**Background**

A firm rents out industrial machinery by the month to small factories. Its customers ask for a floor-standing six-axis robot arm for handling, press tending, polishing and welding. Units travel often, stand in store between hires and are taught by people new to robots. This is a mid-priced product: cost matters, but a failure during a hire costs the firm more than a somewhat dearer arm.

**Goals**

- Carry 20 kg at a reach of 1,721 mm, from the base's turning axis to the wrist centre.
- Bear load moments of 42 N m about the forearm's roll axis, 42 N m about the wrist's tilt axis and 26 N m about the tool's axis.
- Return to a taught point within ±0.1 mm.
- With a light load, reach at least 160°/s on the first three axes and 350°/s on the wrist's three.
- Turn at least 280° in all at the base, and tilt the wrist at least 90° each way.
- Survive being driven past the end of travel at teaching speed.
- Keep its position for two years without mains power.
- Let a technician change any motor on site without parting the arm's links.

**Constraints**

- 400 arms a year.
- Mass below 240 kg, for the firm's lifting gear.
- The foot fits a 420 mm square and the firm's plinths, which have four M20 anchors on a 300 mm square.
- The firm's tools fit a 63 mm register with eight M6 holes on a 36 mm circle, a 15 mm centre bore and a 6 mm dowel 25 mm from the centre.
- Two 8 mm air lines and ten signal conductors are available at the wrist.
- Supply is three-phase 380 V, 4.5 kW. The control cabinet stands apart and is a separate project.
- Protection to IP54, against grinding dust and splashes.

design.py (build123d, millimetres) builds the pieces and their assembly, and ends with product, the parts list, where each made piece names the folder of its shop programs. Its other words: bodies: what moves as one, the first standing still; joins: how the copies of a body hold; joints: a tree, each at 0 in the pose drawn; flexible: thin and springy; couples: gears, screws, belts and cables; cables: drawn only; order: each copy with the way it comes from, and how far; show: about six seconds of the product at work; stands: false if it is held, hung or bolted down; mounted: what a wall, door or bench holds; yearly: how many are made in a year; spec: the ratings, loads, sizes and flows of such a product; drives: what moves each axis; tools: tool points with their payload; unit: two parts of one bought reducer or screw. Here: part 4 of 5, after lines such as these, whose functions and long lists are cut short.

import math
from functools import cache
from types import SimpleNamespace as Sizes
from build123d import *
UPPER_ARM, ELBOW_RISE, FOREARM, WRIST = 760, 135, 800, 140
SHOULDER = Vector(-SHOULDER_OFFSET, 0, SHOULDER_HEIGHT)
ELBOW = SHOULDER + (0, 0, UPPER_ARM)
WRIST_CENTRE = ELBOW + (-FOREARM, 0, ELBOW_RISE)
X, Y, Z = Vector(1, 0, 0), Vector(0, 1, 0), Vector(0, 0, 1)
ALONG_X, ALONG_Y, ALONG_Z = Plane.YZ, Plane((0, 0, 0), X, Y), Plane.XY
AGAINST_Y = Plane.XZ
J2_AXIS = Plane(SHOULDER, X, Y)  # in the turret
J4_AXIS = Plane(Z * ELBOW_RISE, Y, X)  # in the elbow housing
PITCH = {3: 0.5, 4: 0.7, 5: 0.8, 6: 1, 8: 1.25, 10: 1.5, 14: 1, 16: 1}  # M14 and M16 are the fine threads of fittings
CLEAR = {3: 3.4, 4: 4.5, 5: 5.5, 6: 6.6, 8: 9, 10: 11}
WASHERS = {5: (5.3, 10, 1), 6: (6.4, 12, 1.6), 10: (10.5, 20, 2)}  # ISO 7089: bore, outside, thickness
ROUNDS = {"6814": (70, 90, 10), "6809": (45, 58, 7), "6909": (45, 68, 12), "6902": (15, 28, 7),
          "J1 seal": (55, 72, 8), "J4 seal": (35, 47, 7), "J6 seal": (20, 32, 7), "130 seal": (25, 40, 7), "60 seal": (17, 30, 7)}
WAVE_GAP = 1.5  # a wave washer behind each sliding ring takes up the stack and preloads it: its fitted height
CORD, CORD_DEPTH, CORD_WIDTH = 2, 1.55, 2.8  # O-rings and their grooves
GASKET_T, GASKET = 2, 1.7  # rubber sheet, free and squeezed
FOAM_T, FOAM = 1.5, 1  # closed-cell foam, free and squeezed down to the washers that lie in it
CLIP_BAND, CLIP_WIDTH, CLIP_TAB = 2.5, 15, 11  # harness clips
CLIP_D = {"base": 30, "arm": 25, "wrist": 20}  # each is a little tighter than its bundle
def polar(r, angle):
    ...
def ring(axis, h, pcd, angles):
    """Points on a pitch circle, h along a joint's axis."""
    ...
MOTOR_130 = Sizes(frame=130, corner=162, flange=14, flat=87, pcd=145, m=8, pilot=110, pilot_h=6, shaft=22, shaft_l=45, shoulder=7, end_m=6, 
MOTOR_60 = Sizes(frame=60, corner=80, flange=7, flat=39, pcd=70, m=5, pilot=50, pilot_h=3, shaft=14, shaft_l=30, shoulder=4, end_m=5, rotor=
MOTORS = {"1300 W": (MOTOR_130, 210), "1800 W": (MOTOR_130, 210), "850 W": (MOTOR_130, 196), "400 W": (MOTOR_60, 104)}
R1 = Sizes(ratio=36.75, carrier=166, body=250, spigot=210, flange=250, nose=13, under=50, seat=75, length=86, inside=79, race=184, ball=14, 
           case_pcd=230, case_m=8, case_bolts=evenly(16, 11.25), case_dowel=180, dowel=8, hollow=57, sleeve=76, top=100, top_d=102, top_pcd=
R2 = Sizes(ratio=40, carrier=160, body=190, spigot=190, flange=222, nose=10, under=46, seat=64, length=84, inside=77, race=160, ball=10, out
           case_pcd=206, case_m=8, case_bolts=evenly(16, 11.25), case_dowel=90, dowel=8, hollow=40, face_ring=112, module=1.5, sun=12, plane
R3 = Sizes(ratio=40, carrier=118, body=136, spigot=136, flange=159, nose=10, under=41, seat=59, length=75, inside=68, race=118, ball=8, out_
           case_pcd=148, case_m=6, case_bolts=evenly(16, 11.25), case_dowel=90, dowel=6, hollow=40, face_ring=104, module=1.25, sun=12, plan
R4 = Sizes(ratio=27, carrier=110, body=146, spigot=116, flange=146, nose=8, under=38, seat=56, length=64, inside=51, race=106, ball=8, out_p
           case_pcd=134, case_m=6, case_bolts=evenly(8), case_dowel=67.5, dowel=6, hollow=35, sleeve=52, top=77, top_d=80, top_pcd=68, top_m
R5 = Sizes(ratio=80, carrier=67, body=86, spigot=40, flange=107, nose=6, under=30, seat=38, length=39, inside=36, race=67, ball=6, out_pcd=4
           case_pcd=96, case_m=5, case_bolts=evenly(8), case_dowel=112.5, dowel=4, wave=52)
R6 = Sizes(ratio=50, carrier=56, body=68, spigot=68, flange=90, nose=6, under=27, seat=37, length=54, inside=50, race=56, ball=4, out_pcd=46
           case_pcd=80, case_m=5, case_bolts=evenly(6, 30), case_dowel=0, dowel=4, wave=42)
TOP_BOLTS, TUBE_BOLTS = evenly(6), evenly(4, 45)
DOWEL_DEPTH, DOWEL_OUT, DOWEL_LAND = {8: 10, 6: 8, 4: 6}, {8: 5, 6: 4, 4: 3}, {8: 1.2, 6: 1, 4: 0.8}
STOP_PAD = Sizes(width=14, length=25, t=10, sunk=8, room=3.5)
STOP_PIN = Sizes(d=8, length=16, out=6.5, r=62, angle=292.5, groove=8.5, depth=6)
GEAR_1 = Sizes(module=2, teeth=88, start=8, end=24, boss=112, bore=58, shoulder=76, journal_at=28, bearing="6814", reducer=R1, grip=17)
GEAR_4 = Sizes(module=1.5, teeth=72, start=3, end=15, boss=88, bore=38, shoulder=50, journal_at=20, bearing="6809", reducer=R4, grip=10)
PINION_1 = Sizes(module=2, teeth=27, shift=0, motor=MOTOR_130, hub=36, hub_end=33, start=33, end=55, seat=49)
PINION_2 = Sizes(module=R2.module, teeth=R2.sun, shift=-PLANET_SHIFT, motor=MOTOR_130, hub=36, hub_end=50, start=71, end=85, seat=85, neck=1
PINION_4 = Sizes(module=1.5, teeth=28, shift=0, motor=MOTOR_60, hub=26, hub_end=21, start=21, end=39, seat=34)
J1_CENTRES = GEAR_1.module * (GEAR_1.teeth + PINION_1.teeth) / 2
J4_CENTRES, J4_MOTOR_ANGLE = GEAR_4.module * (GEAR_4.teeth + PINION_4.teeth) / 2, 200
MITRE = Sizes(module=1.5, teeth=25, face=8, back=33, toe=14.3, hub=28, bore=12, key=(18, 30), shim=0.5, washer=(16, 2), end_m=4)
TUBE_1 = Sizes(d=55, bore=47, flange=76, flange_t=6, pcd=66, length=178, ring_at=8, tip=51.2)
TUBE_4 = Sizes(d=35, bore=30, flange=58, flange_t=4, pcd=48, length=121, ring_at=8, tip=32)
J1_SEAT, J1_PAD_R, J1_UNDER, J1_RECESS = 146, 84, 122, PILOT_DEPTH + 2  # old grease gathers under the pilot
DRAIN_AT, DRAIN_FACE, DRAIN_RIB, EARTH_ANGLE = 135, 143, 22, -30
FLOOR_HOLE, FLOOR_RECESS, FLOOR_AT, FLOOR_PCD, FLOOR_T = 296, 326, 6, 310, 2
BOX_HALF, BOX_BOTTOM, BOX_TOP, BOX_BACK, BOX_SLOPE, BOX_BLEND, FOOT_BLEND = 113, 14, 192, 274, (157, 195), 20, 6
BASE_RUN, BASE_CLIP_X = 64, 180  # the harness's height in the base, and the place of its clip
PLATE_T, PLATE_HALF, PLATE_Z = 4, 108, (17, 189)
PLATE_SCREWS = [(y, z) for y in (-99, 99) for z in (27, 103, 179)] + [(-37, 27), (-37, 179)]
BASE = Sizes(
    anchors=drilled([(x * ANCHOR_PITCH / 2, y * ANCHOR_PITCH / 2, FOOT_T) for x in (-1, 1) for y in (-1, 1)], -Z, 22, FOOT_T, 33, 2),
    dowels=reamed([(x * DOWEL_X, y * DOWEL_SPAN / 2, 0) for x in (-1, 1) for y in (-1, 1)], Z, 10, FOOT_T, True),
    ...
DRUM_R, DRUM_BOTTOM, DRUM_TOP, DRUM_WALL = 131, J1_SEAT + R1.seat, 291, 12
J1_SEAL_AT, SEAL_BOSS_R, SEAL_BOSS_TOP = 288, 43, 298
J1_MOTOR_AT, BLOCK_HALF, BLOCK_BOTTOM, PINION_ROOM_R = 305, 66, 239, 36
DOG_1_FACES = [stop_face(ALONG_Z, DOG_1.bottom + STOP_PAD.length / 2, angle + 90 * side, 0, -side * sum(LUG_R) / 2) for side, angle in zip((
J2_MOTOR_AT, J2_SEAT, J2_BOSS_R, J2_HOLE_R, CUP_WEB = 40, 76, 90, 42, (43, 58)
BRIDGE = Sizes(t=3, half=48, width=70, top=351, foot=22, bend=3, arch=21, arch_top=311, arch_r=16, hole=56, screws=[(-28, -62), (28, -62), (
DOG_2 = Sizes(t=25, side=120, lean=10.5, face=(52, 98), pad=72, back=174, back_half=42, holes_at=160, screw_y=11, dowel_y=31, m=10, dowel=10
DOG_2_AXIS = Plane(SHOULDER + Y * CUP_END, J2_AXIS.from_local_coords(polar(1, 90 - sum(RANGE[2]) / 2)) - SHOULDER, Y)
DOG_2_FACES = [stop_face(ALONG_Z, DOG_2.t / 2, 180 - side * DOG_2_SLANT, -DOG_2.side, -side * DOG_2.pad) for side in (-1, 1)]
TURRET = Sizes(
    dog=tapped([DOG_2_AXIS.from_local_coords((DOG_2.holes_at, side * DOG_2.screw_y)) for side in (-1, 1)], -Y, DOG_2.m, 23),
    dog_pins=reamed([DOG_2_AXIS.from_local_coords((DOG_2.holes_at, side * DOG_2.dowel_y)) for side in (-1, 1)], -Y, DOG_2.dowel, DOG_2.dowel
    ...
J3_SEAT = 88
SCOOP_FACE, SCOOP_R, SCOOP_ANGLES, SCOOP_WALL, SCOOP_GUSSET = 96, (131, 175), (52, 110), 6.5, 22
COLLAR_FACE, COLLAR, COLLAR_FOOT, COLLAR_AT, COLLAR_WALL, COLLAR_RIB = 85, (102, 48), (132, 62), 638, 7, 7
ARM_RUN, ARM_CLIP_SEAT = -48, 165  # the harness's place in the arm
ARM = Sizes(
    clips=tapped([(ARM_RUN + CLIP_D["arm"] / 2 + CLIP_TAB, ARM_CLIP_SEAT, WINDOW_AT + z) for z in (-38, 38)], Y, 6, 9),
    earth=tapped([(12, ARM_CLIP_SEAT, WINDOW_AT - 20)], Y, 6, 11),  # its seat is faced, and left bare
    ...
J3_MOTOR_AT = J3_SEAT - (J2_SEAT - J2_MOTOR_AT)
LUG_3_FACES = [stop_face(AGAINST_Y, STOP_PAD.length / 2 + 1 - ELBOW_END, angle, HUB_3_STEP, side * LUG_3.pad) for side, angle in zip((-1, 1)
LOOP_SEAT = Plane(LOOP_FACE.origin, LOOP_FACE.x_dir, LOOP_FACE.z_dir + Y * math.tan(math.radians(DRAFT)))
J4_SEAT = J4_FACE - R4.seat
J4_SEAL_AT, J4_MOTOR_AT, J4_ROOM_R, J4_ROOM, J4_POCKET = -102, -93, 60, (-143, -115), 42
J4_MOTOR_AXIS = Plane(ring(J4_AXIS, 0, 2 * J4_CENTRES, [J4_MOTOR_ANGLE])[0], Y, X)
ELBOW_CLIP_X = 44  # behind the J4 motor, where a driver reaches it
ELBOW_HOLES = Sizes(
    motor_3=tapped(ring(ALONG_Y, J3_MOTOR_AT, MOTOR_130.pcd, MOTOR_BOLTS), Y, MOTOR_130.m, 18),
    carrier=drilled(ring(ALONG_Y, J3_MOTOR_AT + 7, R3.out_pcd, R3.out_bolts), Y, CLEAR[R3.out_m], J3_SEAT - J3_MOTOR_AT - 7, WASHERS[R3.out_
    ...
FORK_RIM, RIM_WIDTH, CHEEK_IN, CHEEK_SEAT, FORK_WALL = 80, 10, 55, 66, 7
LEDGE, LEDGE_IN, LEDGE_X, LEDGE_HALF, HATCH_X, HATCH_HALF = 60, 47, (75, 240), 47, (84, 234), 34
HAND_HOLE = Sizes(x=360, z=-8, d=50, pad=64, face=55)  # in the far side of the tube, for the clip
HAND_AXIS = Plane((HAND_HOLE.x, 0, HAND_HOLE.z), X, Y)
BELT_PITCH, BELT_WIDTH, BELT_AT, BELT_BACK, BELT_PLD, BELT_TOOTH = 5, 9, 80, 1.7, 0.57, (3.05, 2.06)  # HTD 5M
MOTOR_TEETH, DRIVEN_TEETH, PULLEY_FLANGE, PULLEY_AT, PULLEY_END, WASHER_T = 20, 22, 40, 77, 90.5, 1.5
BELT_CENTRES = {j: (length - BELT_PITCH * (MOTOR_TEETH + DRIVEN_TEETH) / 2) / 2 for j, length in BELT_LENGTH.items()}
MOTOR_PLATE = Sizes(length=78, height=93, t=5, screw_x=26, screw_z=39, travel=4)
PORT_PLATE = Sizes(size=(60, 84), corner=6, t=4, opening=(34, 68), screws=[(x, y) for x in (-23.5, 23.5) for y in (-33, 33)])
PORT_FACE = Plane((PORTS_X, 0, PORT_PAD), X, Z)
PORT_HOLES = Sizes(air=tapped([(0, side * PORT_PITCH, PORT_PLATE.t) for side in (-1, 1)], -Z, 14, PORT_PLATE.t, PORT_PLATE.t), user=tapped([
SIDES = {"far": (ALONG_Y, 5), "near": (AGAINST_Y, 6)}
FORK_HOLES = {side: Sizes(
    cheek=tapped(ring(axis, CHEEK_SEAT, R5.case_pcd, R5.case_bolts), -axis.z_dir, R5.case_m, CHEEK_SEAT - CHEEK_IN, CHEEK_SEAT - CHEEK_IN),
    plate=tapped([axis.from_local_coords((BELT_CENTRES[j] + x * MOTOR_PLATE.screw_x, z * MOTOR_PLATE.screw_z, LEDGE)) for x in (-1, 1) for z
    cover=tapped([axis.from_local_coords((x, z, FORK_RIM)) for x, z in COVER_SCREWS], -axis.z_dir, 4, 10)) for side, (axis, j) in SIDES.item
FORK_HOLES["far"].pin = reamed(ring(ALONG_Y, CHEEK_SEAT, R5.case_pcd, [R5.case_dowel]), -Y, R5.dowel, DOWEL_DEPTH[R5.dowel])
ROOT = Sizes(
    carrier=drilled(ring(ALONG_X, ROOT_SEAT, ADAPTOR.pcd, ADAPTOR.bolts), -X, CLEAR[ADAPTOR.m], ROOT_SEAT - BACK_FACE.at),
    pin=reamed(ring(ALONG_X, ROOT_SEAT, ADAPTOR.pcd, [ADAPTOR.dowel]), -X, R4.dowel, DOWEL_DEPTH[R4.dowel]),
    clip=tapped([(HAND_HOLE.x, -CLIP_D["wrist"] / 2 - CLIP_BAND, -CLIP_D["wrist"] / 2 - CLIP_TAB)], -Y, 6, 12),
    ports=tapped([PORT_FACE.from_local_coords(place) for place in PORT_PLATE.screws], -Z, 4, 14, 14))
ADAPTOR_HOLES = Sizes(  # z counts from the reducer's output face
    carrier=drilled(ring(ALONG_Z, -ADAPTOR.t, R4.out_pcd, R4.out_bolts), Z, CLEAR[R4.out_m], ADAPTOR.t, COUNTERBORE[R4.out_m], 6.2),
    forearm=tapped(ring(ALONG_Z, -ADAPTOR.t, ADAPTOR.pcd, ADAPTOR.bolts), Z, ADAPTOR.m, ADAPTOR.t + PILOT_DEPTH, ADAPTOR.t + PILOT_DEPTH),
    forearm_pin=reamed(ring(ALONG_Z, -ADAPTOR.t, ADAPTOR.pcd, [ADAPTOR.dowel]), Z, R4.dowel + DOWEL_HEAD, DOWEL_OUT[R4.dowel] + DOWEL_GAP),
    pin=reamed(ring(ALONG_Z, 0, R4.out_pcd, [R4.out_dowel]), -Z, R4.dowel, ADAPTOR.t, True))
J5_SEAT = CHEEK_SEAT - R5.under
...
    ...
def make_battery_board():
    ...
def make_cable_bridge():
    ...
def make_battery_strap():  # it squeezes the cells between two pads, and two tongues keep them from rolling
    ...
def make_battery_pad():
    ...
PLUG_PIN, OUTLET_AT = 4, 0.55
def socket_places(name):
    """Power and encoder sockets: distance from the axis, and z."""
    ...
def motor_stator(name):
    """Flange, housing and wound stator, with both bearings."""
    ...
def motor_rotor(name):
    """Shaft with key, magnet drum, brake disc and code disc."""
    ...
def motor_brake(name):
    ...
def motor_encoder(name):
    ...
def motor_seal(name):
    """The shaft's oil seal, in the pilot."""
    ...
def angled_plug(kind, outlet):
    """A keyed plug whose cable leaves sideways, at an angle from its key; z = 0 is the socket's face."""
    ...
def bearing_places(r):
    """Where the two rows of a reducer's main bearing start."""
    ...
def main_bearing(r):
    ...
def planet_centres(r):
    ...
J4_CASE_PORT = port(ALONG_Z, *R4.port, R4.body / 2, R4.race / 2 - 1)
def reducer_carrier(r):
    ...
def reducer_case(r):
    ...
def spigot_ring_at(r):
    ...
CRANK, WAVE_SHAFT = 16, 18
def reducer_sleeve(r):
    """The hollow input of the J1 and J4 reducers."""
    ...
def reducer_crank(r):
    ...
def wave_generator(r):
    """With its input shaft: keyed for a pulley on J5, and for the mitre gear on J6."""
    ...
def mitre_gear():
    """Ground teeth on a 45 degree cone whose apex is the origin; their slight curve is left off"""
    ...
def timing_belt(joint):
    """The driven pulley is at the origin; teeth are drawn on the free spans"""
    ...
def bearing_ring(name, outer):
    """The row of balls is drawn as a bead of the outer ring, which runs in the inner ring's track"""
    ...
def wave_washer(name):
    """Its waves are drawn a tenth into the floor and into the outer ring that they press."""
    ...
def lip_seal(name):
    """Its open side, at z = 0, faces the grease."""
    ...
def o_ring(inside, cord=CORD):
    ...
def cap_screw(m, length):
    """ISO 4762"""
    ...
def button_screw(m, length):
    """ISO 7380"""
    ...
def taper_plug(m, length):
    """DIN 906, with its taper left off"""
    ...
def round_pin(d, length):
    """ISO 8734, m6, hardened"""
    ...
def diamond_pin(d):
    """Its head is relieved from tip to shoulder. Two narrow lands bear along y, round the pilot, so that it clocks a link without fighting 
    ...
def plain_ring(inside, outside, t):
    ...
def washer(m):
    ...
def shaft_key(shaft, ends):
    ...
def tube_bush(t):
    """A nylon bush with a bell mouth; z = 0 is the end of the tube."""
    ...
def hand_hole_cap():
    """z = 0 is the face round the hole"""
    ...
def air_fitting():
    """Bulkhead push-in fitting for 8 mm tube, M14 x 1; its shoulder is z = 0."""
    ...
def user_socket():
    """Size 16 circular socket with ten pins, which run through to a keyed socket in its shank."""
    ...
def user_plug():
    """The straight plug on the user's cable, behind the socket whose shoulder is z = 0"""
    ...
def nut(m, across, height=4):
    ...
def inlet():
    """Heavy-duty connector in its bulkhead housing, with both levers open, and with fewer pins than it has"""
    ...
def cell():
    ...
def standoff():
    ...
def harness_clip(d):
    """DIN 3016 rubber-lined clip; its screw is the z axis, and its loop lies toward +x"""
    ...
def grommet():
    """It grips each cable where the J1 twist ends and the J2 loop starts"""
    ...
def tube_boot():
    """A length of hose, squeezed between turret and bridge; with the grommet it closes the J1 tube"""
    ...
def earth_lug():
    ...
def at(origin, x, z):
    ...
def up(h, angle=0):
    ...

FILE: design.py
ON_ARM, ON_ELBOW, ON_WRIST, HERE = Pos(SHOULDER), Pos(ELBOW), Pos(WRIST_CENTRE), Location()
PLATE_AT = ALONG_X.offset(BOX_BACK + FOAM).location
HATCH_AT = PLATE_AT * Pos(*HATCH.at, 0) * up(PLATE_T + FOAM, 90)
BRACKET_AT = PLATE_AT * Pos(*BRACKET_FOOT, 0)

REDUCER_AT = {1: up(J1_SEAT), 2: J2_AXIS.offset(J2_SEAT).location, 3: ON_ELBOW * ALONG_Y.offset(J3_SEAT).location, 4: ON_ELBOW * J4_AXIS.offset(J4_SEAT).location,
              5: ON_WRIST * ALONG_Y.offset(J5_SEAT).location, 6: ON_WRIST * ALONG_X.offset(J6_SEAT).location}
REDUCERS = {1: R1, 2: R2, 3: R3, 4: R4, 5: R5, 6: R6}
MOTOR_AT = {1: at((J1_CENTRES, 0, J1_MOTOR_AT), X, -Z), 2: at(SHOULDER + Y * J2_MOTOR_AT, Z, Y), 3: at(ELBOW + Y * J3_MOTOR_AT, X, Y), 4: at(ELBOW + J4_MOTOR_AXIS.origin + X * J4_MOTOR_AT, -Y, -X),
            5: at(WRIST_CENTRE + (BELT_CENTRES[5], LEDGE, 0), -Z, Y), 6: at(WRIST_CENTRE + (BELT_CENTRES[6], -LEDGE, 0), -Z, -Y)}
MOTOR_OF = {1: "1300 W", 2: "1800 W", 3: "850 W", 4: "400 W", 5: "400 W", 6: "400 W"}
ROTOR_AT = {j: place * up(0, 360 - J4_MOTOR_ANGLE + 180 / PINION_4.teeth if j == 4 else 0) for j, place in MOTOR_AT.items()}
FAR, NEAR = ON_WRIST * ALONG_Y.location, ON_WRIST * AGAINST_Y.location
BEVEL_AT, J6_BEVEL_AT = at(WRIST_CENTRE, -X, -Y), at(WRIST_CENTRE, Y, -X)
FLANGE_AT = ON_WRIST * ALONG_X.offset(-WRIST).location
GEAR_AT = {j: REDUCER_AT[j] * up(REDUCERS[j].top) for j in (1, 4)}
TUBE_AT = {1: up(J1_UNDER), 4: REDUCER_AT[4]}
PLATES_AT = [FAR * Pos(BELT_CENTRES[5], 0, LEDGE), NEAR * Pos(BELT_CENTRES[6], 0, LEDGE)]
PULLEYS_AT = [ROTOR_AT[5] * up(-LEDGE), ROTOR_AT[6] * up(-LEDGE), FAR, BEVEL_AT]
BOARD_AT = HATCH_AT * Pos(*BOARD.at, -BOARD.gap) * Rot(0, 180, 0)
CLIPS_AT = [link * at(p, loop, -holes.way) for link, holes, loop in ((BRACKET_AT, BRACKET_TAP, -X), (ON_ARM, ARM.clips, -X), (ON_ELBOW, ELBOW_HOLES.loop_clip, LOOP_SEAT.y_dir),
                                                                    (ON_ELBOW, ELBOW_HOLES.clip, Z), (ON_WRIST, ROOT.clip, Z)) for p in holes.points]
DOG_AT, PORTS_AT = DOG_2_AXIS.location, ON_WRIST * PORT_FACE.offset(GASKET).location
BUSHES_AT = {j: [TUBE_AT[j] * up(t.length), TUBE_AT[j] * up(-t.flange_t) * Rot(180, 0, 0)] for j, t in ((1, TUBE_1), (4, TUBE_4))}
MITRES_AT = [BEVEL_AT, J6_BEVEL_AT]
STRAP_AT = HATCH_AT * Pos(*CELL.middle, 0) * Rot(180, 0, 90)


def crank_at(j, side):
    return REDUCER_AT[j] * Pos(side * planet_centres(REDUCERS[j]), 0, 0) * up(0, 180 / REDUCERS[j].planet)


def plug_at(j, k):
    face, place = socket_places(MOTOR_OF[j])[k]
    return MOTOR_AT[j] * at((face, 0, place), Y, X)


def heads(link, holes, grip, way=None):
    """Places for screws that go along way, with their heads grip before the holes' mouths."""
    way = way or holes.way
    return [link * Plane(p - way * grip, z_dir=-way).location for p in holes.points]


def case_grip(j):
    return REDUCERS[j].seat - REDUCERS[j].under


def on_plate(places, h, inside=False, plate=PLATE_AT):
    return [plate * Pos(y, z, h) * Rot(180 * inside, 0, 0) for y, z in places]


LUGS_AT = [on_plate([EARTH_STUD], 0, True)[0] * up(0, 180), at(BASE.earth.points[0], (*polar(1, EARTH_ANGLE), 0), -Z), ON_ARM * at(ARM.earth.points[0], -Z, -Y)]
PADS_AT = [link * face.offset(-STOP_PAD.sunk).location for link, faces in ((HERE, DOG_1_FACES), (DOG_AT, DOG_2_FACES), (ON_ELBOW, LUG_3_FACES)) for face in faces]


# All screws go in with thread locker, which also seals them. Those of reducers are of class 12.9; those that bear on aluminium get two thirds of its torque,
# and on the castings, which are treated to T6, a captive washer of 300 HV.
SCREWS = {
    "J1 carrier screw": (cap_screw, 10, 40, heads(HERE, BASE.carrier, BASE.carrier.depth, Z)),
    "J1 case screw": (cap_screw, 8, 40, heads(HERE, TURRET.case, case_grip(1))),
    "J1 tube screw": (cap_screw, 4, 12, heads(HERE, BASE.tube, TUBE_1.flange_t)),
    "J1 gear screw": (cap_screw, 5, 25, heads(GEAR_AT[1], gear_holes(GEAR_1), GEAR_1.grip - GEAR_1.end)),
    "J1 pinion screw": (cap_screw, 6, 20, [ROTOR_AT[1] * up(PINION_1.seat)]),
    "Motor screw": (cap_screw, 8, 30, [p for link, holes in ((HERE, TURRET.motor_1), (HERE, TURRET.motor_2), (ON_ELBOW, ELBOW_HOLES.motor_3)) for p in heads(link, holes, MOTOR_130.flange)]),
    "J2 carrier screw": (cap_screw, 10, 40, heads(HERE, TURRET.carrier, -TURRET.carrier.sunk)),
    "J2 case screw": (cap_screw, 8, 35, heads(ON_ARM, ARM.case_2, case_grip(2))),
    "J2 dog screw": (cap_screw, 10, 45, heads(HERE, TURRET.dog, DOG_2.t)),
    "Input gear screw": (cap_screw, 6, 50, [ROTOR_AT[j] * up(PINION_2.seat) for j in (2, 3)]),
    "J3 carrier screw": (cap_screw, 10, 35, heads(ON_ELBOW, ELBOW_HOLES.carrier, WASHERS[10][2] - ELBOW_HOLES.carrier.sunk)),
    "J3 case screw": (cap_screw, 6, 30, heads(ON_ARM, ARM.case_3, case_grip(3))),
    "J4 case screw": (cap_screw, 6, 30, heads(ON_ELBOW, ELBOW_HOLES.case, case_grip(4))),
    "J4 carrier screw": (cap_screw, 6, 16, heads(REDUCER_AT[4], ADAPTOR_HOLES.carrier, -ADAPTOR_HOLES.carrier.sunk)),
    "Forearm screw": (cap_screw, 6, 25, heads(ON_WRIST, ROOT.carrier, ROOT.carrier.depth + WASHERS[6][2], X)),
    "J4 tube screw": (cap_screw, 4, 12, heads(TUBE_AT[4], tube_holes(TUBE_4), 0)),
    "J4 gear screw": (cap_screw, 4, 16, heads(GEAR_AT[4], gear_holes(GEAR_4), GEAR_4.grip - GEAR_4.end)),
    "J4 pinion screw": (cap_screw, 5, 16, [ROTOR_AT[4] * up(PINION_4.seat)]),
    "J4 motor screw": (cap_screw, 5, 16, heads(ON_ELBOW, ELBOW_HOLES.motor_4, MOTOR_60.flange)),
    "Cheek screw": (cap_screw, 5, 16, [p for side in SIDES for p in heads(ON_WRIST, FORK_HOLES[side].cheek, case_grip(5))]),
    "J5 carrier screw": (cap_screw, 6, 20, heads(ON_WRIST, HEAD_HOLES.carrier, HEAD_HOLES.carrier.depth + WASHERS[6][2], Y)),
    "Bevel housing screw": (cap_screw, 4, 16, heads(ON_WRIST, HEAD_HOLES.housing, HOUSING_HOLES.depth)),
    "Head plate screw": (cap_screw, 6, 20, heads(ON_WRIST, HEAD_PLATE_HOLES.corners, -HEAD_PLATE_HOLES.corners.sunk)),
    "J6 case screw": (cap_screw, 5, 20, heads(ON_WRIST, HEAD_PLATE_HOLES.case, case_grip(6))),
    "Flange screw": (cap_screw, 5, 20, heads(FLANGE_AT, FLANGE_HOLES.carrier, -FLANGE_HOLES.carrier.sunk)),
    "Wrist motor screw": (cap_screw, 5, 12, [p for place in PLATES_AT for p in heads(place, MOTOR_PLATE_TAPS, MOTOR_60.flange)]),
    "Motor plate screw": (cap_screw, 5, 16, [p for side in SIDES for p in heads(ON_WRIST, FORK_HOLES[side].plate, MOTOR_PLATE.t + 1)]),
    "Pulley screw": (button_screw, 5, 12, [place * up(PULLEY_END + WASHER_T) for place in PULLEYS_AT]),
    "Mitre screw": (cap_screw, 4, 10, [place * up(MITRE.toe - MITRE.washer[1]) * Rot(180, 0, 0) for place in MITRES_AT]),
    "Cover screw": (cap_screw, 4, 12, [p for side in SIDES for p in heads(ON_WRIST, FORK_HOLES[side].cover, GASKET + COVER_HEIGHT - COVER_HOLES.sunk)]),
    "Port plate screw": (button_screw, 4, 12, heads(ON_WRIST, ROOT.ports, GASKET + PORT_PLATE.t)),
    "Connector plate screw": (cap_screw, 5, 12, heads(HERE, BASE.plate, FOAM + PLATE_T)),
    "Hatch screw": (cap_screw, 4, 8, on_plate(HATCH.screws, HATCH.t, plate=HATCH_AT)),
    "Floor plate screw": (button_screw, 4, 8, heads(HERE, BASE.floor, FLOOR_T)),
    "Bridge screw": (button_screw, 5, 8, heads(HERE, TURRET.bridge, BRIDGE.t)),
    "Inlet screw": (cap_screw, 4, 8, on_plate(INLET_SCREWS, PLATE_T + 4)),
    "Bracket screw": (cap_screw, 5, 8, on_plate(BRACKET_SCREWS, -BRACKET.t, True)),
    "Standoff screw": (cap_screw, 3, 8, on_plate(STANDOFFS, HATCH.t, plate=HATCH_AT)),
    "Board screw": (cap_screw, 3, 6, on_plate(STANDOFFS, -BOARD.gap - BOARD.t, True, HATCH_AT)),
    "Strap screw": (cap_screw, 3, 4, on_plate(STRAP_SCREWS, -STRAP.t, True, HATCH_AT)),
    "Earth screw": (cap_screw, 6, 10, [place * up(1) for place in LUGS_AT]),
    "Base plug": (taper_plug, 8, 8, heads(HERE, BASE.tooling, -0.5)),
    "Clip screw": (cap_screw, 6, 10, [place * up(CLIP_BAND) for place in CLIPS_AT]),
    # Each grease room has a plug at each end, so that new grease flushes its reducer.
    "Grease plug": (taper_plug, 8, 8, [p for link, holes in ((HERE, TURRET.grease_1), (ON_ARM, ARM.grease_2), (ON_ARM, ARM.grease_3), (ON_ELBOW, ELBOW_HOLES.grease), (ON_WRIST, HEAD_HOLES.grease),
                                                          (ON_ELBOW, ELBOW_HOLES.grease_3), (ON_WRIST, HEAD_HOLES.outlet), (REDUCER_AT[4], J4_CASE_PORT), (ON_ELBOW, ELBOW_HOLES.vent))
                                       for p in heads(link, holes, -0.5)]),
    "Drain plug": (taper_plug, 10, 8, heads(HERE, BASE.drain, -0.5) + heads(HERE, TURRET.grease_2, -0.5)),
}
PLATED = ("Cover screw", "Port plate screw", "J2 dog screw", "Head plate screw", "Forearm screw", "Bridge screw", "Connector plate screw", "Inlet screw", "Floor plate screw", "Earth screw", "Standoff screw", "Hatch screw")
TAPER_PLUGS = ("Base plug", "Grease plug", "Drain plug")
STANDARD = {cap_screw: "ISO4762", button_screw: "ISO7380"}
# name: diameter, and for each copy its joint, link, hole and the piece that it is pressed into
DOWELS = {
    "Dowel 8": (8, [(1, HERE, BASE.pin, "Base-1"), (1, HERE, TURRET.case_pin, "Turret-1"), (2, HERE, TURRET.pin, "Turret-1"), (2, ON_ARM, ARM.pin_2, "Upper arm-1")]),
    "Dowel 6": (6, [(3, ON_ARM, ARM.pin_3, "Upper arm-1"), (3, ON_ELBOW, ELBOW_HOLES.pin, "Elbow housing-1"), (4, ON_ELBOW, ELBOW_HOLES.case_pin, "Elbow housing-1"), (4, ON_WRIST, ROOT.pin, "Forearm-1"),
                    (4, REDUCER_AT[4], ADAPTOR_HOLES.pin, "J4 adaptor-1")]),
    "Dowel 4": (4, [(5, ON_WRIST, FORK_HOLES["far"].pin, "Forearm-1"), (5, ON_WRIST, HEAD_HOLES.pin, "Wrist head-1"),
                    (6, ON_WRIST, HEAD_PLATE_HOLES.pin, "Head plate-1"), (6, FLANGE_AT, FLANGE_HOLES.pin, "Tool flange-1")]),
}
# name: bore, cord, places
O_RINGS = {
    "Motor O-ring": (MOTOR_130.pilot, MOTOR_130.cord, [MOTOR_AT[j] * up(ring_groove(MOTOR_130.cord)[1] / 2) for j in (1, 2, 3)]),
    "J4 motor O-ring": (MOTOR_60.pilot, MOTOR_60.cord, [MOTOR_AT[4] * up(ring_groove(MOTOR_60.cord)[1] / 2)]),
    **{f"J{j} face O-ring": (REDUCERS[j].face_ring, CORD, [REDUCER_AT[j] * up(CORD_DEPTH / 2)]) for j in (1, 2, 3)},
    **{f"J{j} spigot O-ring": (REDUCERS[j].spigot - 3, CORD, [REDUCER_AT[j] * up(spigot_ring_at(REDUCERS[j]))]) for j in (1, 2, 3, 4)},
    **{f"J{j} tube O-ring": (t.d - 3, CORD, [TUBE_AT[j] * up(t.ring_at)]) for j, t in ((1, TUBE_1), (4, TUBE_4))},
}
# name: kind, angle of the outlet, and for each copy its motor and socket (0 power, 1 encoder)
PLUGGED = {"Power plug left": ("power", 180, [(1, 0), (3, 0)]), "Power plug right": ("power", 0, [(2, 0)]),
           "Encoder plug left": ("encoder", 180, [(1, 1), (3, 1)]), "Encoder plug right": ("encoder", 0, [(2, 1)]),
           "Small power plug left": ("small power", 180, [(5, 0)]), "Small power plug right": ("small power", 0, [(4, 0), (6, 0)]),
           "Small encoder plug": ("small encoder", 0, [(4, 1)]), "Wrist encoder plug": ("small encoder", 150, [(5, 1), (6, 1)])}


def copies(shape, places):
    return [place * shape for place in places]


def screws(name):
    shape, m, length, places = SCREWS[name]
    return copies(shape(m, length), places)


def washers(name):
    _, m, _, places = SCREWS[name]
    return copies(washer(m), [place * up(-WASHERS[m][2]) for place in places])


def dowels(name):
    d, holes = DOWELS[name]
    places = []
    for j, link, hole, _ in holes:
        foot = Plane(REDUCER_AT[j].inverse() * heads(link, hole, -DOWEL_DEPTH[d])[0])
        places.append(REDUCER_AT[j] * at(foot.origin, (foot.origin.X, foot.origin.Y, 0), foot.z_dir))
    return copies(diamond_pin(d), places)


def o_rings(name):
    inside, cord, places = O_RINGS[name]
    return copies(o_ring(inside, cord), places)


def plugs(name):
    kind, outlet, sockets = PLUGGED[name]
    return copies(angled_plug(kind, outlet), [plug_at(*s) for s in sockets])


def motors(part, size):
    return copies(part(size), [(ROTOR_AT if part is motor_rotor else MOTOR_AT)[j] for j in MOTOR_OF if MOTOR_OF[j] == size])


def main_bearings(j):
    return copies(main_bearing(REDUCERS[j]), [REDUCER_AT[j] * up(z) for z in bearing_places(REDUCERS[j])])


SHAFT_BEARINGS = [BEVEL_AT * up(z) for z in HOUSING.bearings]
FITTINGS_AT = heads(HERE, BASE.air, 0) + heads(PORTS_AT, PORT_HOLES.air, 0)
SOCKETS_AT = heads(HERE, BASE.user, 0) + heads(PORTS_AT, PORT_HOLES.user, 0)

if __name__ == "__main__":
    assembly = Compound(children=[
        HERE * make_base(),  # Base-1
        HERE * make_turret(),  # Turret-1
        ON_ARM * make_upper_arm(),  # Upper arm-1
        ON_ELBOW * make_elbow_housing(),  # Elbow housing-1
        ON_WRIST * make_forearm(),  # Forearm-1
        ON_WRIST * make_wrist_head(),  # Wrist head-1
        ON_WRIST * make_head_plate(),  # Head plate-1
        FLANGE_AT * make_tool_flange(),  # Tool flange-1
        REDUCER_AT[4] * make_j4_adaptor(),  # J4 adaptor-1
        REDUCER_AT[4] * Pos(*polar(STOP_PIN.r, STOP_PIN.angle), R4.nose - STOP_PIN.out) * round_pin(STOP_PIN.d, STOP_PIN.length),  # J4 stop pin-1
        DOG_AT * make_j2_stop_dog(),  # J2 stop dog-1
        *copies(round_pin(DOG_2.dowel, 2 * DOG_2.dowel_depth), heads(HERE, TURRET.dog_pins, -DOG_2.dowel_depth)),  # J2 dog dowel
        *copies(make_stop_pad(), PADS_AT),  # Stop pad
        PORTS_AT * make_port_plate(),  # Port plate-1
        PORTS_AT * up(-GASKET) * make_port_gasket(),  # Port gasket-1
        *copies(make_wrist_cover(), [side * up(FORK_RIM + GASKET) for side in (FAR, NEAR)]),  # Wrist cover
        *copies(make_cover_gasket(), [side * up(FORK_RIM) for side in (FAR, NEAR)]),  # Cover gasket
        up(DRUM_TOP) * make_cable_bridge(),  # Cable bridge-1
        up(FLOOR_AT - FLOOR_T) * make_floor_plate(),  # Floor plate-1
        PLATE_AT * make_connector_plate(),  # Connector plate-1
        PLATE_AT * up(-FOAM) * make_connector_gasket(),  # Connector gasket-1
        HATCH_AT * make_battery_hatch(),  # Battery hatch-1
        HATCH_AT * up(-FOAM) * make_hatch_gasket(),  # Hatch gasket-1
        *copies(washer(5), on_plate(PLATE_SCREWS, -FOAM) + on_plate(HATCH.screws, -FOAM, plate=HATCH_AT)),  # Gasket stop
        BRACKET_AT * make_harness_bracket(),  # Harness bracket-1
        ON_WRIST * HAND_AXIS.offset(HAND_HOLE.face).location * hand_hole_cap(),  # Hand hole cap-1
        ON_WRIST * ALONG_X.offset(BUNG.at).location * make_forearm_bung(),  # Forearm bung-1
        BOARD_AT * make_battery_board(),  # Battery board-1
        STRAP_AT * make_battery_strap(),  # Battery strap-1
        *copies(make_battery_pad(), [STRAP_AT * up(h) for h in (STRAP.top - STRAP.t - PAD_T, 0)]),  # Battery pad
        *copies(cell(), [HATCH_AT * Pos(y, z, -PAD - CELL.d / 2) * Rot(0, 90, 0) for y, z in CELL_PLACES]),  # Encoder cell
        *copies(standoff(), on_plate(STANDOFFS, 0, True, HATCH_AT)),  # Standoff
        on_plate(INLET.places, PLATE_T)[0] * up(0, 90) * inlet(),  # Power inlet-1
        on_plate(INLET.places, PLATE_T)[1] * up(0, 90) * inlet(),  # Signal inlet-1
        *copies(air_fitting(), FITTINGS_AT),  # Air fitting
        *copies(user_socket(), SOCKETS_AT),  # User socket
        *copies(user_plug(), SOCKETS_AT),  # User plug
        *copies(earth_lug(), LUGS_AT),  # Earth lug
        *copies(nut(6, 10, 5.2), on_plate([EARTH_STUD], PLATE_T)),  # Earth nut
        up(BRIDGE.top) * grommet(),  # Bridge grommet-1
        HERE * tube_boot(),  # Tube boot-1
        CLIPS_AT[0] * harness_clip(CLIP_D["base"]),  # Base clip-1
        *copies(harness_clip(CLIP_D["arm"]), CLIPS_AT[1:4]),  # Arm clip
        *copies(harness_clip(CLIP_D["wrist"]), CLIPS_AT[4:]),  # Wrist clip
        GEAR_AT[1] * make_j1_centre_gear(),  # J1 centre gear-1
        GEAR_AT[4] * make_j4_centre_gear(),  # J4 centre gear-1
        ROTOR_AT[1] * make_j1_pinion(),  # J1 pinion-1
        ROTOR_AT[2] * make_j2_input_gear(),  # J2 input gear-1
        ROTOR_AT[3] * make_j3_input_gear(),  # J3 input gear-1
        ROTOR_AT[4] * make_j4_pinion(),  # J4 pinion-1
        TUBE_AT[1] * make_j1_cable_tube(),  # J1 cable tube-1
        TUBE_AT[4] * make_j4_cable_tube(),  # J4 cable tube-1
        *copies(tube_bush(TUBE_1), BUSHES_AT[1]),  # J1 tube bush
        *copies(tube_bush(TUBE_4), BUSHES_AT[4]),  # J4 tube bush
        NEAR * make_bevel_housing(),  # Bevel housing-1
        BEVEL_AT * make_bevel_shaft(),  # Bevel shaft-1
        BEVEL_AT * shaft_key(MOTOR_60.shaft, SHAFT.key),  # Shaft key-1
        *copies(shaft_key(MITRE.bore, MITRE.key), MITRES_AT),  # Mitre key
        SHAFT_BEARINGS[0] * up(ROUNDS["6902"][2]) * make_bearing_spacer(),  # Bearing spacer-1
        NEAR * make_support_ring(),  # Support ring-1
        *copies(mitre_gear(), MITRES_AT),  # Mitre gear
        *copies(plain_ring(MITRE.bore, WAVE_SHAFT, MITRE.shim), [place * up(MITRE.back) for place in MITRES_AT]),  # Mitre shim
        *copies(plain_ring(CLEAR[MITRE.end_m], *MITRE.washer), [place * up(MITRE.toe - MITRE.washer[1]) for place in MITRES_AT]),  # Mitre washer
        *copies(make_motor_pulley(), PULLEYS_AT[:2]),  # Motor pulley
        *copies(make_driven_pulley(), PULLEYS_AT[2:]),  # Driven pulley
        *copies(make_pulley_washer(), [place * up(PULLEY_END) for place in PULLEYS_AT]),  # Pulley washer
        *copies(make_motor_plate(), PLATES_AT),  # Motor plate
        *washers("Motor plate screw"),  # Motor plate washer
        *washers("J3 carrier screw"),  # J3 carrier washer
        *washers("Forearm screw"),  # Forearm washer
        *washers("J5 carrier screw"),  # J5 carrier washer
        FAR * up(BELT_AT) * timing_belt(5),  # J5 belt-1
        NEAR * up(BELT_AT) * timing_belt(6),  # J6 belt-1
        GEAR_AT[1] * up(GEAR_1.journal_at) * bearing_ring("6814", False),  # J1 gear bearing inner ring-1
        GEAR_AT[1] * up(GEAR_1.journal_at) * bearing_ring("6814", True),  # J1 gear bearing outer ring-1
        GEAR_AT[4] * up(GEAR_4.journal_at) * bearing_ring("6809", False),  # J4 gear bearing inner ring-1
        GEAR_AT[4] * up(GEAR_4.journal_at) * bearing_ring("6809", True),  # J4 gear bearing outer ring-1
        NEAR * up(HOUSING.journal_at) * bearing_ring("6909", False),  # J5 bearing inner ring-1

        NEAR * up(HOUSING.journal_at) * bearing_ring("6909", True),  # J5 bearing outer ring-1
        *copies(bearing_ring("6902", False), SHAFT_BEARINGS),  # Shaft bearing inner ring
        *copies(bearing_ring("6902", True), SHAFT_BEARINGS),  # Shaft bearing outer ring
        GEAR_AT[1] * up(GEAR_1.journal_at + ROUNDS["6814"][2]) * wave_washer("6814"),  # J1 wave washer-1
        GEAR_AT[4] * up(GEAR_4.journal_at + ROUNDS["6809"][2]) * wave_washer("6809"),  # J4 wave washer-1
        NEAR * up(RING_FLOOR - WAVE_GAP) * wave_washer("6909"),  # J5 wave washer-1
        BEVEL_AT * up(BEVEL_SEATS[1]) * wave_washer("6902"),  # J6 wave washer-1
        BEVEL_AT * up(HOUSING.nose) * lip_seal("J6 seal"),  # J6 lip seal-1
        up(J1_SEAL_AT) * lip_seal("J1 seal"),  # J1 lip seal-1
        ON_ELBOW * J4_AXIS.offset(J4_SEAL_AT).location * lip_seal("J4 seal"),  # J4 lip seal-1
        *motors(motor_stator, "1300 W"),  # Motor 1300 W stator
        *motors(motor_rotor, "1300 W"),  # Motor 1300 W rotor
        *motors(motor_brake, "1300 W"),  # Motor 1300 W brake
        *motors(motor_encoder, "1300 W"),  # Motor 1300 W encoder
        *motors(motor_seal, "1300 W"),  # Motor 1300 W seal
        *motors(motor_stator, "1800 W"),  # Motor 1800 W stator
        *motors(motor_rotor, "1800 W"),  # Motor 1800 W rotor
        *motors(motor_brake, "1800 W"),  # Motor 1800 W brake
        *motors(motor_encoder, "1800 W"),  # Motor 1800 W encoder
        *motors(motor_seal, "1800 W"),  # Motor 1800 W seal
        *motors(motor_stator, "850 W"),  # Motor 850 W stator
        *motors(motor_rotor, "850 W"),  # Motor 850 W rotor
        *motors(motor_brake, "850 W"),  # Motor 850 W brake
        *motors(motor_encoder, "850 W"),  # Motor 850 W encoder
        *motors(motor_seal, "850 W"),  # Motor 850 W seal
        *motors(motor_stator, "400 W"),  # Motor 400 W stator
        *motors(motor_rotor, "400 W"),  # Motor 400 W rotor
        *motors(motor_brake, "400 W"),  # Motor 400 W brake
        *motors(motor_encoder, "400 W"),  # Motor 400 W encoder
        *motors(motor_seal, "400 W"),  # Motor 400 W seal
        REDUCER_AT[1] * reducer_case(R1),  # J1 reducer case-1
        REDUCER_AT[1] * reducer_carrier(R1),  # J1 reducer carrier-1
        *main_bearings(1),  # J1 main bearing
        REDUCER_AT[1] * reducer_sleeve(R1),  # J1 input sleeve-1
        REDUCER_AT[2] * reducer_case(R2),  # J2 reducer case-1
        REDUCER_AT[2] * reducer_carrier(R2),  # J2 reducer carrier-1
        *main_bearings(2),  # J2 main bearing
        *copies(reducer_crank(R2), [crank_at(2, 1), crank_at(2, -1)]),  # J2 crank
        REDUCER_AT[3] * reducer_case(R3),  # J3 reducer case-1
        REDUCER_AT[3] * reducer_carrier(R3),  # J3 reducer carrier-1
        *main_bearings(3),  # J3 main bearing
        *copies(reducer_crank(R3), [crank_at(3, 1), crank_at(3, -1)]),  # J3 crank
        REDUCER_AT[4] * reducer_case(R4),  # J4 reducer case-1
        REDUCER_AT[4] * reducer_carrier(R4),  # J4 reducer carrier-1
        *main_bearings(4),  # J4 main bearing
        REDUCER_AT[4] * reducer_sleeve(R4),  # J4 input sleeve-1
        REDUCER_AT[5] * reducer_case(R5),  # J5 reducer case-1
        REDUCER_AT[5] * reducer_carrier(R5),  # J5 reducer carrier-1
        *main_bearings(5),  # J5 main bearing
        REDUCER_AT[5] * wave_generator(R5),  # J5 wave generator-1
        REDUCER_AT[6] * reducer_case(R6),  # J6 reducer case-1
        REDUCER_AT[6] * reducer_carrier(R6),  # J6 reducer carrier-1
        *main_bearings(6),  # J6 main bearing
        REDUCER_AT[6] * wave_generator(R6),  # J6 wave generator-1
        *plugs("Power plug left"),  # Power plug left
        *plugs("Power plug right"),  # Power plug right
        *plugs("Encoder plug left"),  # Encoder plug left
        *plugs("Encoder plug right"),  # Encoder plug right
        *plugs("Small power plug left"),  # Small power plug left
        *plugs("Small power plug right"),  # Small power plug right
        *plugs("Small encoder plug"),  # Small encoder plug
        *plugs("Wrist encoder plug"),  # Wrist encoder plug
        *o_rings("Motor O-ring"),  # Motor O-ring
        *o_rings("J4 motor O-ring"),  # J4 motor O-ring
        *o_rings("J1 face O-ring"),  # J1 face O-ring
        *o_rings("J1 spigot O-ring"),  # J1 spigot O-ring
        *o_rings("J2 face O-ring"),  # J2 face O-ring
        *o_rings("J2 spigot O-ring"),  # J2 spigot O-ring
        *o_rings("J3 face O-ring"),  # J3 face O-ring
        *o_rings("J3 spigot O-ring"),  # J3 spigot O-ring
        *o_rings("J4 spigot O-ring"),  # J4 spigot O-ring
        *o_rings("J1 tube O-ring"),  # J1 tube O-ring
        *o_rings("J4 tube O-ring"),  # J4 tube O-ring
        *dowels("Dowel 8"),  # Dowel 8
        *dowels("Dowel 6"),  # Dowel 6
        *dowels("Dowel 4"),  # Dowel 4
        *screws("J1 carrier screw"),  # J1 carrier screw
        *screws("J1 case screw"),  # J1 case screw
        *screws("J1 tube screw"),  # J1 tube screw
        *screws("J1 gear screw"),  # J1 gear screw
        *screws("J1 pinion screw"),  # J1 pinion screw
        *screws("Motor screw"),  # Motor screw
        *screws("J2 carrier screw"),  # J2 carrier screw
        *screws("J2 case screw"),  # J2 case screw
        *screws("J2 dog screw"),  # J2 dog screw
        *screws("Input gear screw"),  # Input gear screw
        *screws("J3 carrier screw"),  # J3 carrier screw
        *screws("J3 case screw"),  # J3 case screw
        *screws("J4 case screw"),  # J4 case screw
        *screws("J4 carrier screw"),  # J4 carrier screw
        *screws("Forearm screw"),  # Forearm screw
        *screws("J4 tube screw"),  # J4 tube screw
        *screws("J4 gear screw"),  # J4 gear screw
        *screws("J4 pinion screw"),  # J4 pinion screw
        *screws("J4 motor screw"),  # J4 motor screw
        *screws("Cheek screw"),  # Cheek screw
        *screws("J5 carrier screw"),  # J5 carrier screw
        *screws("Bevel housing screw"),  # Bevel housing screw
        *screws("Head plate screw"),  # Head plate screw
        *screws("J6 case screw"),  # J6 case screw
        *screws("Flange screw"),  # Flange screw
        *screws("Wrist motor screw"),  # Wrist motor screw
        *screws("Motor plate screw"),  # Motor plate screw
        *screws("Pulley screw"),  # Pulley screw
        *screws("Mitre screw"),  # Mitre screw
        *screws("Cover screw"),  # Cover screw
        *screws("Port plate screw"),  # Port plate screw
        *screws("Connector plate screw"),  # Connector plate screw
        *screws("Hatch screw"),  # Hatch screw
        *screws("Floor plate screw"),  # Floor plate screw
        *screws("Bridge screw"),  # Bridge screw
        *screws("Inlet screw"),  # Inlet screw
        *screws("Bracket screw"),  # Bracket screw
        *screws("Standoff screw"),  # Standoff screw
        *screws("Board screw"),  # Board screw
        *screws("Strap screw"),  # Strap screw
        *screws("Earth screw"),  # Earth screw
        *screws("Base plug"),  # Base plug
        *screws("Clip screw"),  # Clip screw
        *screws("Grease plug"),  # Grease plug
        *screws("Drain plug"),  # Drain plug
    ])


# ================================================================ product
def named(piece, *numbers):
    """The names of a piece's copies; all of them, for screws."""
    return [f"{piece}-{k}" for k in numbers or range(1, len(SCREWS[piece][3]) + 1)]


def span(piece, first, last):
    return named(piece, *range(first, last + 1))


def spot(place, point=(0, 0, 0)):
    return [round(v, 3) for v in (place * Pos(point)).position]


def heading(place, way=Z):
    return [round(v, 4) for v in (place * Pos(way)).position - place.position]


def female(m, points, depth):
    return [{"male": False, "d": m, "pitch": PITCH[m], "from": list(p), "to": list(p + Z * depth)} for p in points]


def male(m, start, end, pitch=0):
    return [{"male": True, "d": m, "pitch": pitch or PITCH[m], "from": [0, 0, start], "to": [0, 0, end]}]


def made(name, material, finish):
    return {name: {"folder": name.lower().replace(" ", "_"), "material": material, "finish": finish}}


def motor_part(j, part):
    size = MOTOR_OF[j]
    return f"Motor {size} {part}-{[k for k in MOTOR_OF if MOTOR_OF[k] == size].index(j) + 1}"


def motor_body(j):
    return [motor_part(j, part) for part in ("stator", "brake", "encoder", "seal")]


def motor_plugs(j):
    return [f"{name}-{k + 1}" for socket_no in (0, 1) for name, (_, _, sockets) in PLUGGED.items() for k, s in enumerate(sockets) if s == (j, socket_no)]


def case(j):
    return [f"J{j} reducer case-1", *named(f"J{j} main bearing", 1, 2)]


def carrier(j):
    return [f"J{j} reducer carrier-1"]


def bearing(name, k=1):
    return [f"{name} inner ring-{k}", f"{name} outer ring-{k}"]


YELLOW, IRON, ALLOY, GEAR_STEEL = "#fdc00f paint", "ductile iron", "aluminium A356", "case-hardening steel 16MnCr5"
# The large motors are wound for 1.25 N m an ampere: at 4,000 rpm they make 300 V against the supply's 380.
# rated and peak N m, rpm at most, rated and peak A, grams of stator, rotor, brake, encoder and seal
MOTOR_DATA = {"1300 W": (8.3, 20.8, 4500, 6.6, 16.6, (5100, 1900, 1600, 400, 8)), "1800 W": (11.5, 28.7, 4500, 9.2, 23, (6400, 2600, 1600, 400, 8)),
              "850 W": (5.4, 13.5, 4500, 4.3, 10.8, (4000, 1500, 1600, 400, 8)), "400 W": (1.27, 3.81, 6000, 1.4, 4.2, (900, 300, 400, 100, 5))}
# what it is sold as, grams of case, carrier, one bearing row and one input part
REDUCER_DATA = {1: ("hollow cycloidal reducer size 100C, 250 case, 980 N m, tilting moment 2450 N m, 36.75:1, with input sleeve", 9800, 9200, 800, 1400),
                2: ("cycloidal reducer size 100, 980 N m, 40 pins", 6000, 8000, 380, 280), 3: ("cycloidal reducer size 42, 412 N m, 40 pins", 2400, 3500, 180, 200),
                4: ("hollow cycloidal reducer size 10C, 98 N m, tilting moment 686 N m, 27:1, with input sleeve, grease port and pin hole", 1900, 2100, 150, 450),
                5: ("strain wave reducer size 25, 80:1, with input shaft", 750, 480, 50, 250), 6: ("strain wave reducer size 20, 50:1, with input shaft", 520, 350, 25, 200)}
INPUTS = {1: "input sleeve", 2: "crank", 3: "crank", 4: "input sleeve", 5: "wave generator", 6: "wave generator"}
MITRE_PARTS = "shim", "key", "gear", "washer", "screw"


def motor_pieces(size):
    (m, _), (rated, _, rpm, amps, _, grams) = MOTORS[size], MOTOR_DATA[size]
    unit = f"AC servo motor 400 V {size} {amps} A, {m.frame} frame, {rated} N m, {rpm} rpm at most, with oil seal, 24 V brake and absolute encoder"
    pieces = {f"Motor {size} {part}": {"bought": unit, "finish": "steel" if part == "rotor" else "#1e1e20 paint", "grams": g} for part, g in zip(("stator", "rotor", "brake", "encoder", "seal"), grams)}
    pieces[f"Motor {size} seal"].update(material="rubber FKM", finish="black rubber")
    pieces[f"Motor {size} rotor"]["threads"] = female(m.end_m, [Z * m.shaft_l], -18)
    return pieces


def reducer_pieces(j):
    r, (unit, *grams) = REDUCERS[j], REDUCER_DATA[j]
    names = [f"J{j} reducer case", f"J{j} reducer carrier", f"J{j} main bearing", f"J{j} {INPUTS[j]}"]
    pieces = {name: {"bought": unit, "material": "steel", "finish": "steel", "grams": g} for name, g in zip(names, grams)}
    pieces[names[0]]["finish"] = {1: YELLOW, 4: YELLOW, 5: "steel", 6: "chrome"}.get(j, "blackened steel")
    pieces[names[1]]["threads"] = female(r.out_m, ring(ALONG_Z, 0, r.out_pcd, r.out_bolts), 2 * r.out_m + 1) + (female(4, ring(ALONG_Z, 0, TUBE_4.pcd, TUBE_BOLTS), 10) if j == 4 else [])
    if j in (1, 4):
        pieces[names[3]]["threads"] = female(r.top_m, ring(ALONG_Z, r.top, r.top_pcd, TOP_BOLTS), -12)
    if j == 4:
        h = J4_CASE_PORT
        pieces[names[0]]["threads"] = [{"male": False, "d": h.d, "pitch": h.pitch, "from": spot(HERE, h.points[0]), "to": spot(HERE, h.points[0] + h.way * h.depth)}]
    if j == 5:
        pieces[names[3]]["threads"] = female(MOTOR_60.end_m, [Z * (SHAFT_END - J5_SEAT)], -14)
    if j == 6:
        pieces[names[3]]["threads"] = female(MITRE.end_m, [Z * (-SHAFT_START - J6_SEAT)], -11)
    return pieces


def bearing_pieces(name, bought, grams):
    return {f"{name} {side} ring": {"bought": bought, "material": "steel", "finish": "steel", "grams": g} for side, g in zip(("inner", "outer"), grams)}


def hinge(name, on, moves, place, way=Z, **more):
    return {"name": name, "type": "hinge", "on": on, "moves": moves, "at": spot(place), "axis": heading(place, way), **more}


def put(names, way=None, travel=0, **more):
    return {"put": [names] if isinstance(names, str) else names, **({"from": list(way), "travel": travel} if way else {}), **more}


def group(name, *steps):
    return {"group": name, "steps": list(steps)}


def stretched(name):
    """An O-ring is rolled into its groove, and a split grommet squeezed into its hole"""
    return put(name, in_place="threaded")


def motor_group(j, gear, screw, seal):
    way = Vector(heading(MOTOR_AT[j]))
    return group(f"motor {j}", put(motor_body(j) + [motor_part(j, "rotor")]), put(seal, way, 60), put(gear, way, 60), put(screw, way, 70))


def plug_steps(j):
    return put(motor_plugs(j), Vector(heading(MOTOR_AT[j], X)), 40)


def wrist_plug_steps(j):
    """The plugs come in under their motor from the other motor's belt well."""
    way, aside = -Vector(heading(MOTOR_AT[j])), {5: 0, 6: -20}[j]
    return [put(plug, path=[[0, 0, -PLUG_PIN], *[[aside, 0, 0]] * bool(aside), list(way * 90)]) for plug in motor_plugs(j)]


def mitre_steps(k):
    way, side = (Vector(heading(MITRES_AT[k - 1], axis)) for axis in (-Z, X))
    return [put(f"Mitre shim-{k}", way, 40), put(f"Mitre key-{k}", side, 70), put(f"Mitre gear-{k}", way, 40), put(f"Mitre washer-{k}", way, 30), put(f"Mitre screw-{k}", way, 30)]


def tube_group(j, way):
    """The bush in the tube's tip follows when the tip has passed its lip seal."""
    return group(f"J{j} tube", put(f"J{j} cable tube-1"), stretched(f"J{j} tube O-ring-1"), put(f"J{j} tube bush-2", -way, 20))


def wrist_motor_group(j):
    way, k = Vector(heading(MOTOR_AT[j])), j - 4
    return group(f"motor {j}", put(motor_body(j) + [motor_part(j, "rotor")]), put(f"Motor plate-{k}", way, 50), put(span("Wrist motor screw", 4 * k - 3, 4 * k), -way, 120),
                 put(f"Motor pulley-{k}", way, 50))


def belt_steps(j):
    way, k = Vector(heading(MOTOR_AT[j])), j - 4
    return [wrist_motor_group(j), put(f"@motor {j}", way, 160), put(span("Motor plate washer", 4 * k - 3, 4 * k), way, 40), put(span("Motor plate screw", 4 * k - 3, 4 * k), way, 50),
            put(f"Driven pulley-{k}", way, 30), put(f"J{j} belt-1", way, 30), put(named("Pulley washer", k, k + 2), way, 20), put(named("Pulley screw", k, k + 2), way, 30)]


def arm_reducer_steps(j, pin):
    return [put(pin, -Y, 80), group(f"reducer {j}", put(case(j) + carrier(j) + named(f"J{j} crank", 1, 2)), stretched(f"J{j} spigot O-ring-1"), put(f"J{j} face O-ring-1", -Y, 20)),
            put(f"@reducer {j}", -Y, 120), put(named(f"J{j} case screw"), -Y, 100)]


def pad_steps(j):
    return [put(f"Stop pad-{k + 1}", heading(PADS_AT[k]), 20) for k in (2 * j - 2, 2 * j - 1)]


def hollow_reducer_group(j, way):
    return group(f"reducer {j}", put(case(j) + carrier(j) + [f"J{j} input sleeve-1"]), stretched(f"J{j} spigot O-ring-1"), *[put("J1 face O-ring-1", -way, 20)] * (j == 1), put(f"J{j} centre gear-1", way, 30),
                 put(named(f"J{j} gear screw"), way, 60), put(bearing(f"J{j} gear bearing"), way, 30))


RATIO = {1: R1.ratio * GEAR_1.teeth / PINION_1.teeth, 2: R2.ratio * R2.planet / R2.sun, 3: R3.ratio * R3.planet / R3.sun, 4: R4.ratio * GEAR_4.teeth / PINION_4.teeth,
         5: R5.ratio * DRIVEN_TEETH / MOTOR_TEETH, 6: R6.ratio * DRIVEN_TEETH / MOTOR_TEETH}
EFFICIENCY = {1: 0.8, 2: 0.85, 3: 0.85, 4: 0.8, 5: 0.75, 6: 0.72}
REDUCER_LIMIT = {1: (980, 2450), 2: (980, 2450), 3: (412, 1029), 4: (98, 245), 5: (63, 137), 6: (33, 73)}  # rated, peak N m
# The bearings inside the J1 and J4 reducers alone carry what lies beyond them. For their sake the amplifiers limit the start and stop torques of J1 to J3,
# and the controller takes 0.35 s at least to top speed. With 20 kg, the links' inertia counted, and each in its worst pose, the tilting moments are:
#   J1, 2,450 N m allowed: 1,150 at rest, 2,410 with J2 at its limit, 2,270 with J1 to J3 starting or stopping together
#   J4, 686 N m allowed: 240 at rest, 675 with J3 at its limit, 680 with J1 to J3 starting or stopping together
AMPLIFIER_LIMIT = {1: 1500, 2: 1650, 3: 820}
SPEED = {1: 186, 2: 186, 3: 200, 4: 452, 5: 400, 6: 555}


def drive(j):
    rated, peak = (int(min(torque * RATIO[j] * EFFICIENCY[j], limit)) for torque, limit in zip(MOTOR_DATA[MOTOR_OF[j]], REDUCER_LIMIT[j]))
    peak = min(peak, AMPLIFIER_LIMIT.get(j, peak))
    return {"joint": f"J{j}", "by": [motor_part(j, "stator"), motor_part(j, "rotor")], "rated": rated, "peak": peak, "speed": SPEED[j], "brake": True, **({"with": "J5"} if j == 6 else {})}


# ================================================================ harness
PLUG_RATING = {"power": "630 V 30 A", "encoder": "30 V 1 A", "small power": "round, 500 V 6 A", "small encoder": "flat, 30 V 1 A"}
POWER, SIGNAL, AIR, EARTH = "black rubber", "#26262a rubber", "#1e1e20 plastic", "#9acd32 plastic"
BEND = 4  # a single cable's bend, in diameters


def on(body, *corners):
    """Corners (x, y, z, bend radius) of a cable's way; a radius of 0 is the usual one."""
    return [(body, Vector(c[:3]), c[3]) for c in corners]


# The bundle's middle line: up through J1, a slack loop between the J1 and J2 motors, the upper arm, a slack loop behind the elbow, and forward through J4.
# The J2 loop is 690 long and the J3 loop 500; against their stops they need 675 and 455. A clip or the grommet grips the bundle at each end of each loop and twist.
# The J3 loop hangs beside the elbow's cup, 35 or more from the upper arm's face, and all eleven of its cables end in the clip on the rear lug.
# J1 twists 450 of it by 360 degrees a metre at most, and J4 485 by 310.
# A chafe sleeve covers each loop
SLOT_X, _, SLOT_Z = SHOULDER + ring(AGAINST_Y, 0, sum(SCOOP_R), [63])[0]
ARM_X, ARM_Y, COLLAR_Z, FOREARM_Z = SHOULDER.X + ARM_RUN, ARM_CLIP_SEAT - CLIP_D["arm"] / 2 - CLIP_BAND, SHOULDER.Z + COLLAR_AT, WRIST_CENTRE.Z
LOOP_CLIP, LOOP_WAY = Vector(spot(CLIPS_AT[3], (CLIP_D["arm"] / 2 + CLIP_TAB, 0, CLIP_D["arm"] / 2 + CLIP_BAND))), LOOP_SEAT.x_dir
LOOP_TOP = LOOP_CLIP + LOOP_WAY * (FOREARM_Z - LOOP_CLIP.Z) / LOOP_WAY.Z
TRUNK = [*on("base", (BASE_CLIP_X + 25, 0, BASE_RUN, 0), (0, 0, BASE_RUN, 48)),
         *on("turret", (0, 0, 412, 42), (14, -205, 412, 42), (14, -205, 505, 42), (14, 50, 505, 42)),
         *on("upper arm", (SLOT_X, 50, SLOT_Z, 40), (SLOT_X, ARM_Y + 2, SLOT_Z, 40), (ARM_X, ARM_Y, 740, 90), (ARM_X, ARM_Y, 960, 150), (-172, ARM_Y, COLLAR_Z, 40), (-172, 44, COLLAR_Z, 38),
             (-95, 26, 975, 60), (*(LOOP_CLIP - LOOP_WAY * 290), 60)),
         *on("elbow", *[(*(LOOP_CLIP + LOOP_WAY * side * CLIP_WIDTH / 2), 0) for side in (-1, 1)], (LOOP_TOP.X, 0, FOREARM_Z, 30), (ELBOW.X + ELBOW_CLIP_X - CLIP_WIDTH, 0, FOREARM_Z, 0)),
         *on("forearm", *[(WRIST_CENTRE.X + HAND_HOLE.x + side * CLIP_WIDTH / 2, 0, FOREARM_Z, 0) for side in (1, -1)])]
TO_BRIDGE, TO_ARM, TO_ELBOW = 3, 8, 16  # corners that the cables share before some leave
PACKED = ["base"] * TO_BRIDGE + ["arm"] * (TO_ELBOW - TO_BRIDGE) + ["wrist"] * (len(TRUNK) - TO_ELBOW)


def alongside(trunk, places):
    """The corners of a cable that keeps its places across a bundle; where the bundle starts, they count along y and z."""
    across, corners = (Y, Z), []
    ways = [(b[1] - a[1]).normalized() for a, b in zip(trunk, trunk[1:])]
    for (body, point, bend), (u, v), before, after in zip(trunk, places, ways[:1] + ways, ways + ways[-1:]):
        mitres = [side - before * (side.dot(after) / (1 + before.dot(after))) for side in across]
        corners.append((body, point + mitres[0] * u + mitres[1] * v, bend and bend - (across[0] * u + across[1] * v).dot((after - before * after.dot(before)).normalized())))
        across = [mitre - after * mitre.dot(after) for mitre in mitres]
    return corners


def in_bundle(name, count):
    """The first corners of a cable's way. The bundle is laid from its two ends, and spreads at the bridge and the bung."""
    rising = alongside(TRUNK, [LAY["base"][name]] * TO_BRIDGE)
    onward = alongside(TRUNK[::-1], [LAY[lay].get(name, (0, 0)) for lay in PACKED[::-1]])[::-1]
    spread = on("turret", (*in_tube(name), SEAL_BOSS_TOP + 5, 0), (*in_tube(name, SPREAD), BRIDGE.top - 16, 0))
    above = over_bridge(name, rising[2][1].Z, rising[2][2]) if count > 2 else []
    bung = in_fork(*[(x, in_bung(name)[0]) for x in (BUNG.at + BUNG.t + 5, BUNG.at - 14)], z=in_bung(name)[1]) if count == len(TRUNK) else []
    return rising[:2] + spread + above + onward[TO_BRIDGE:count] + bung
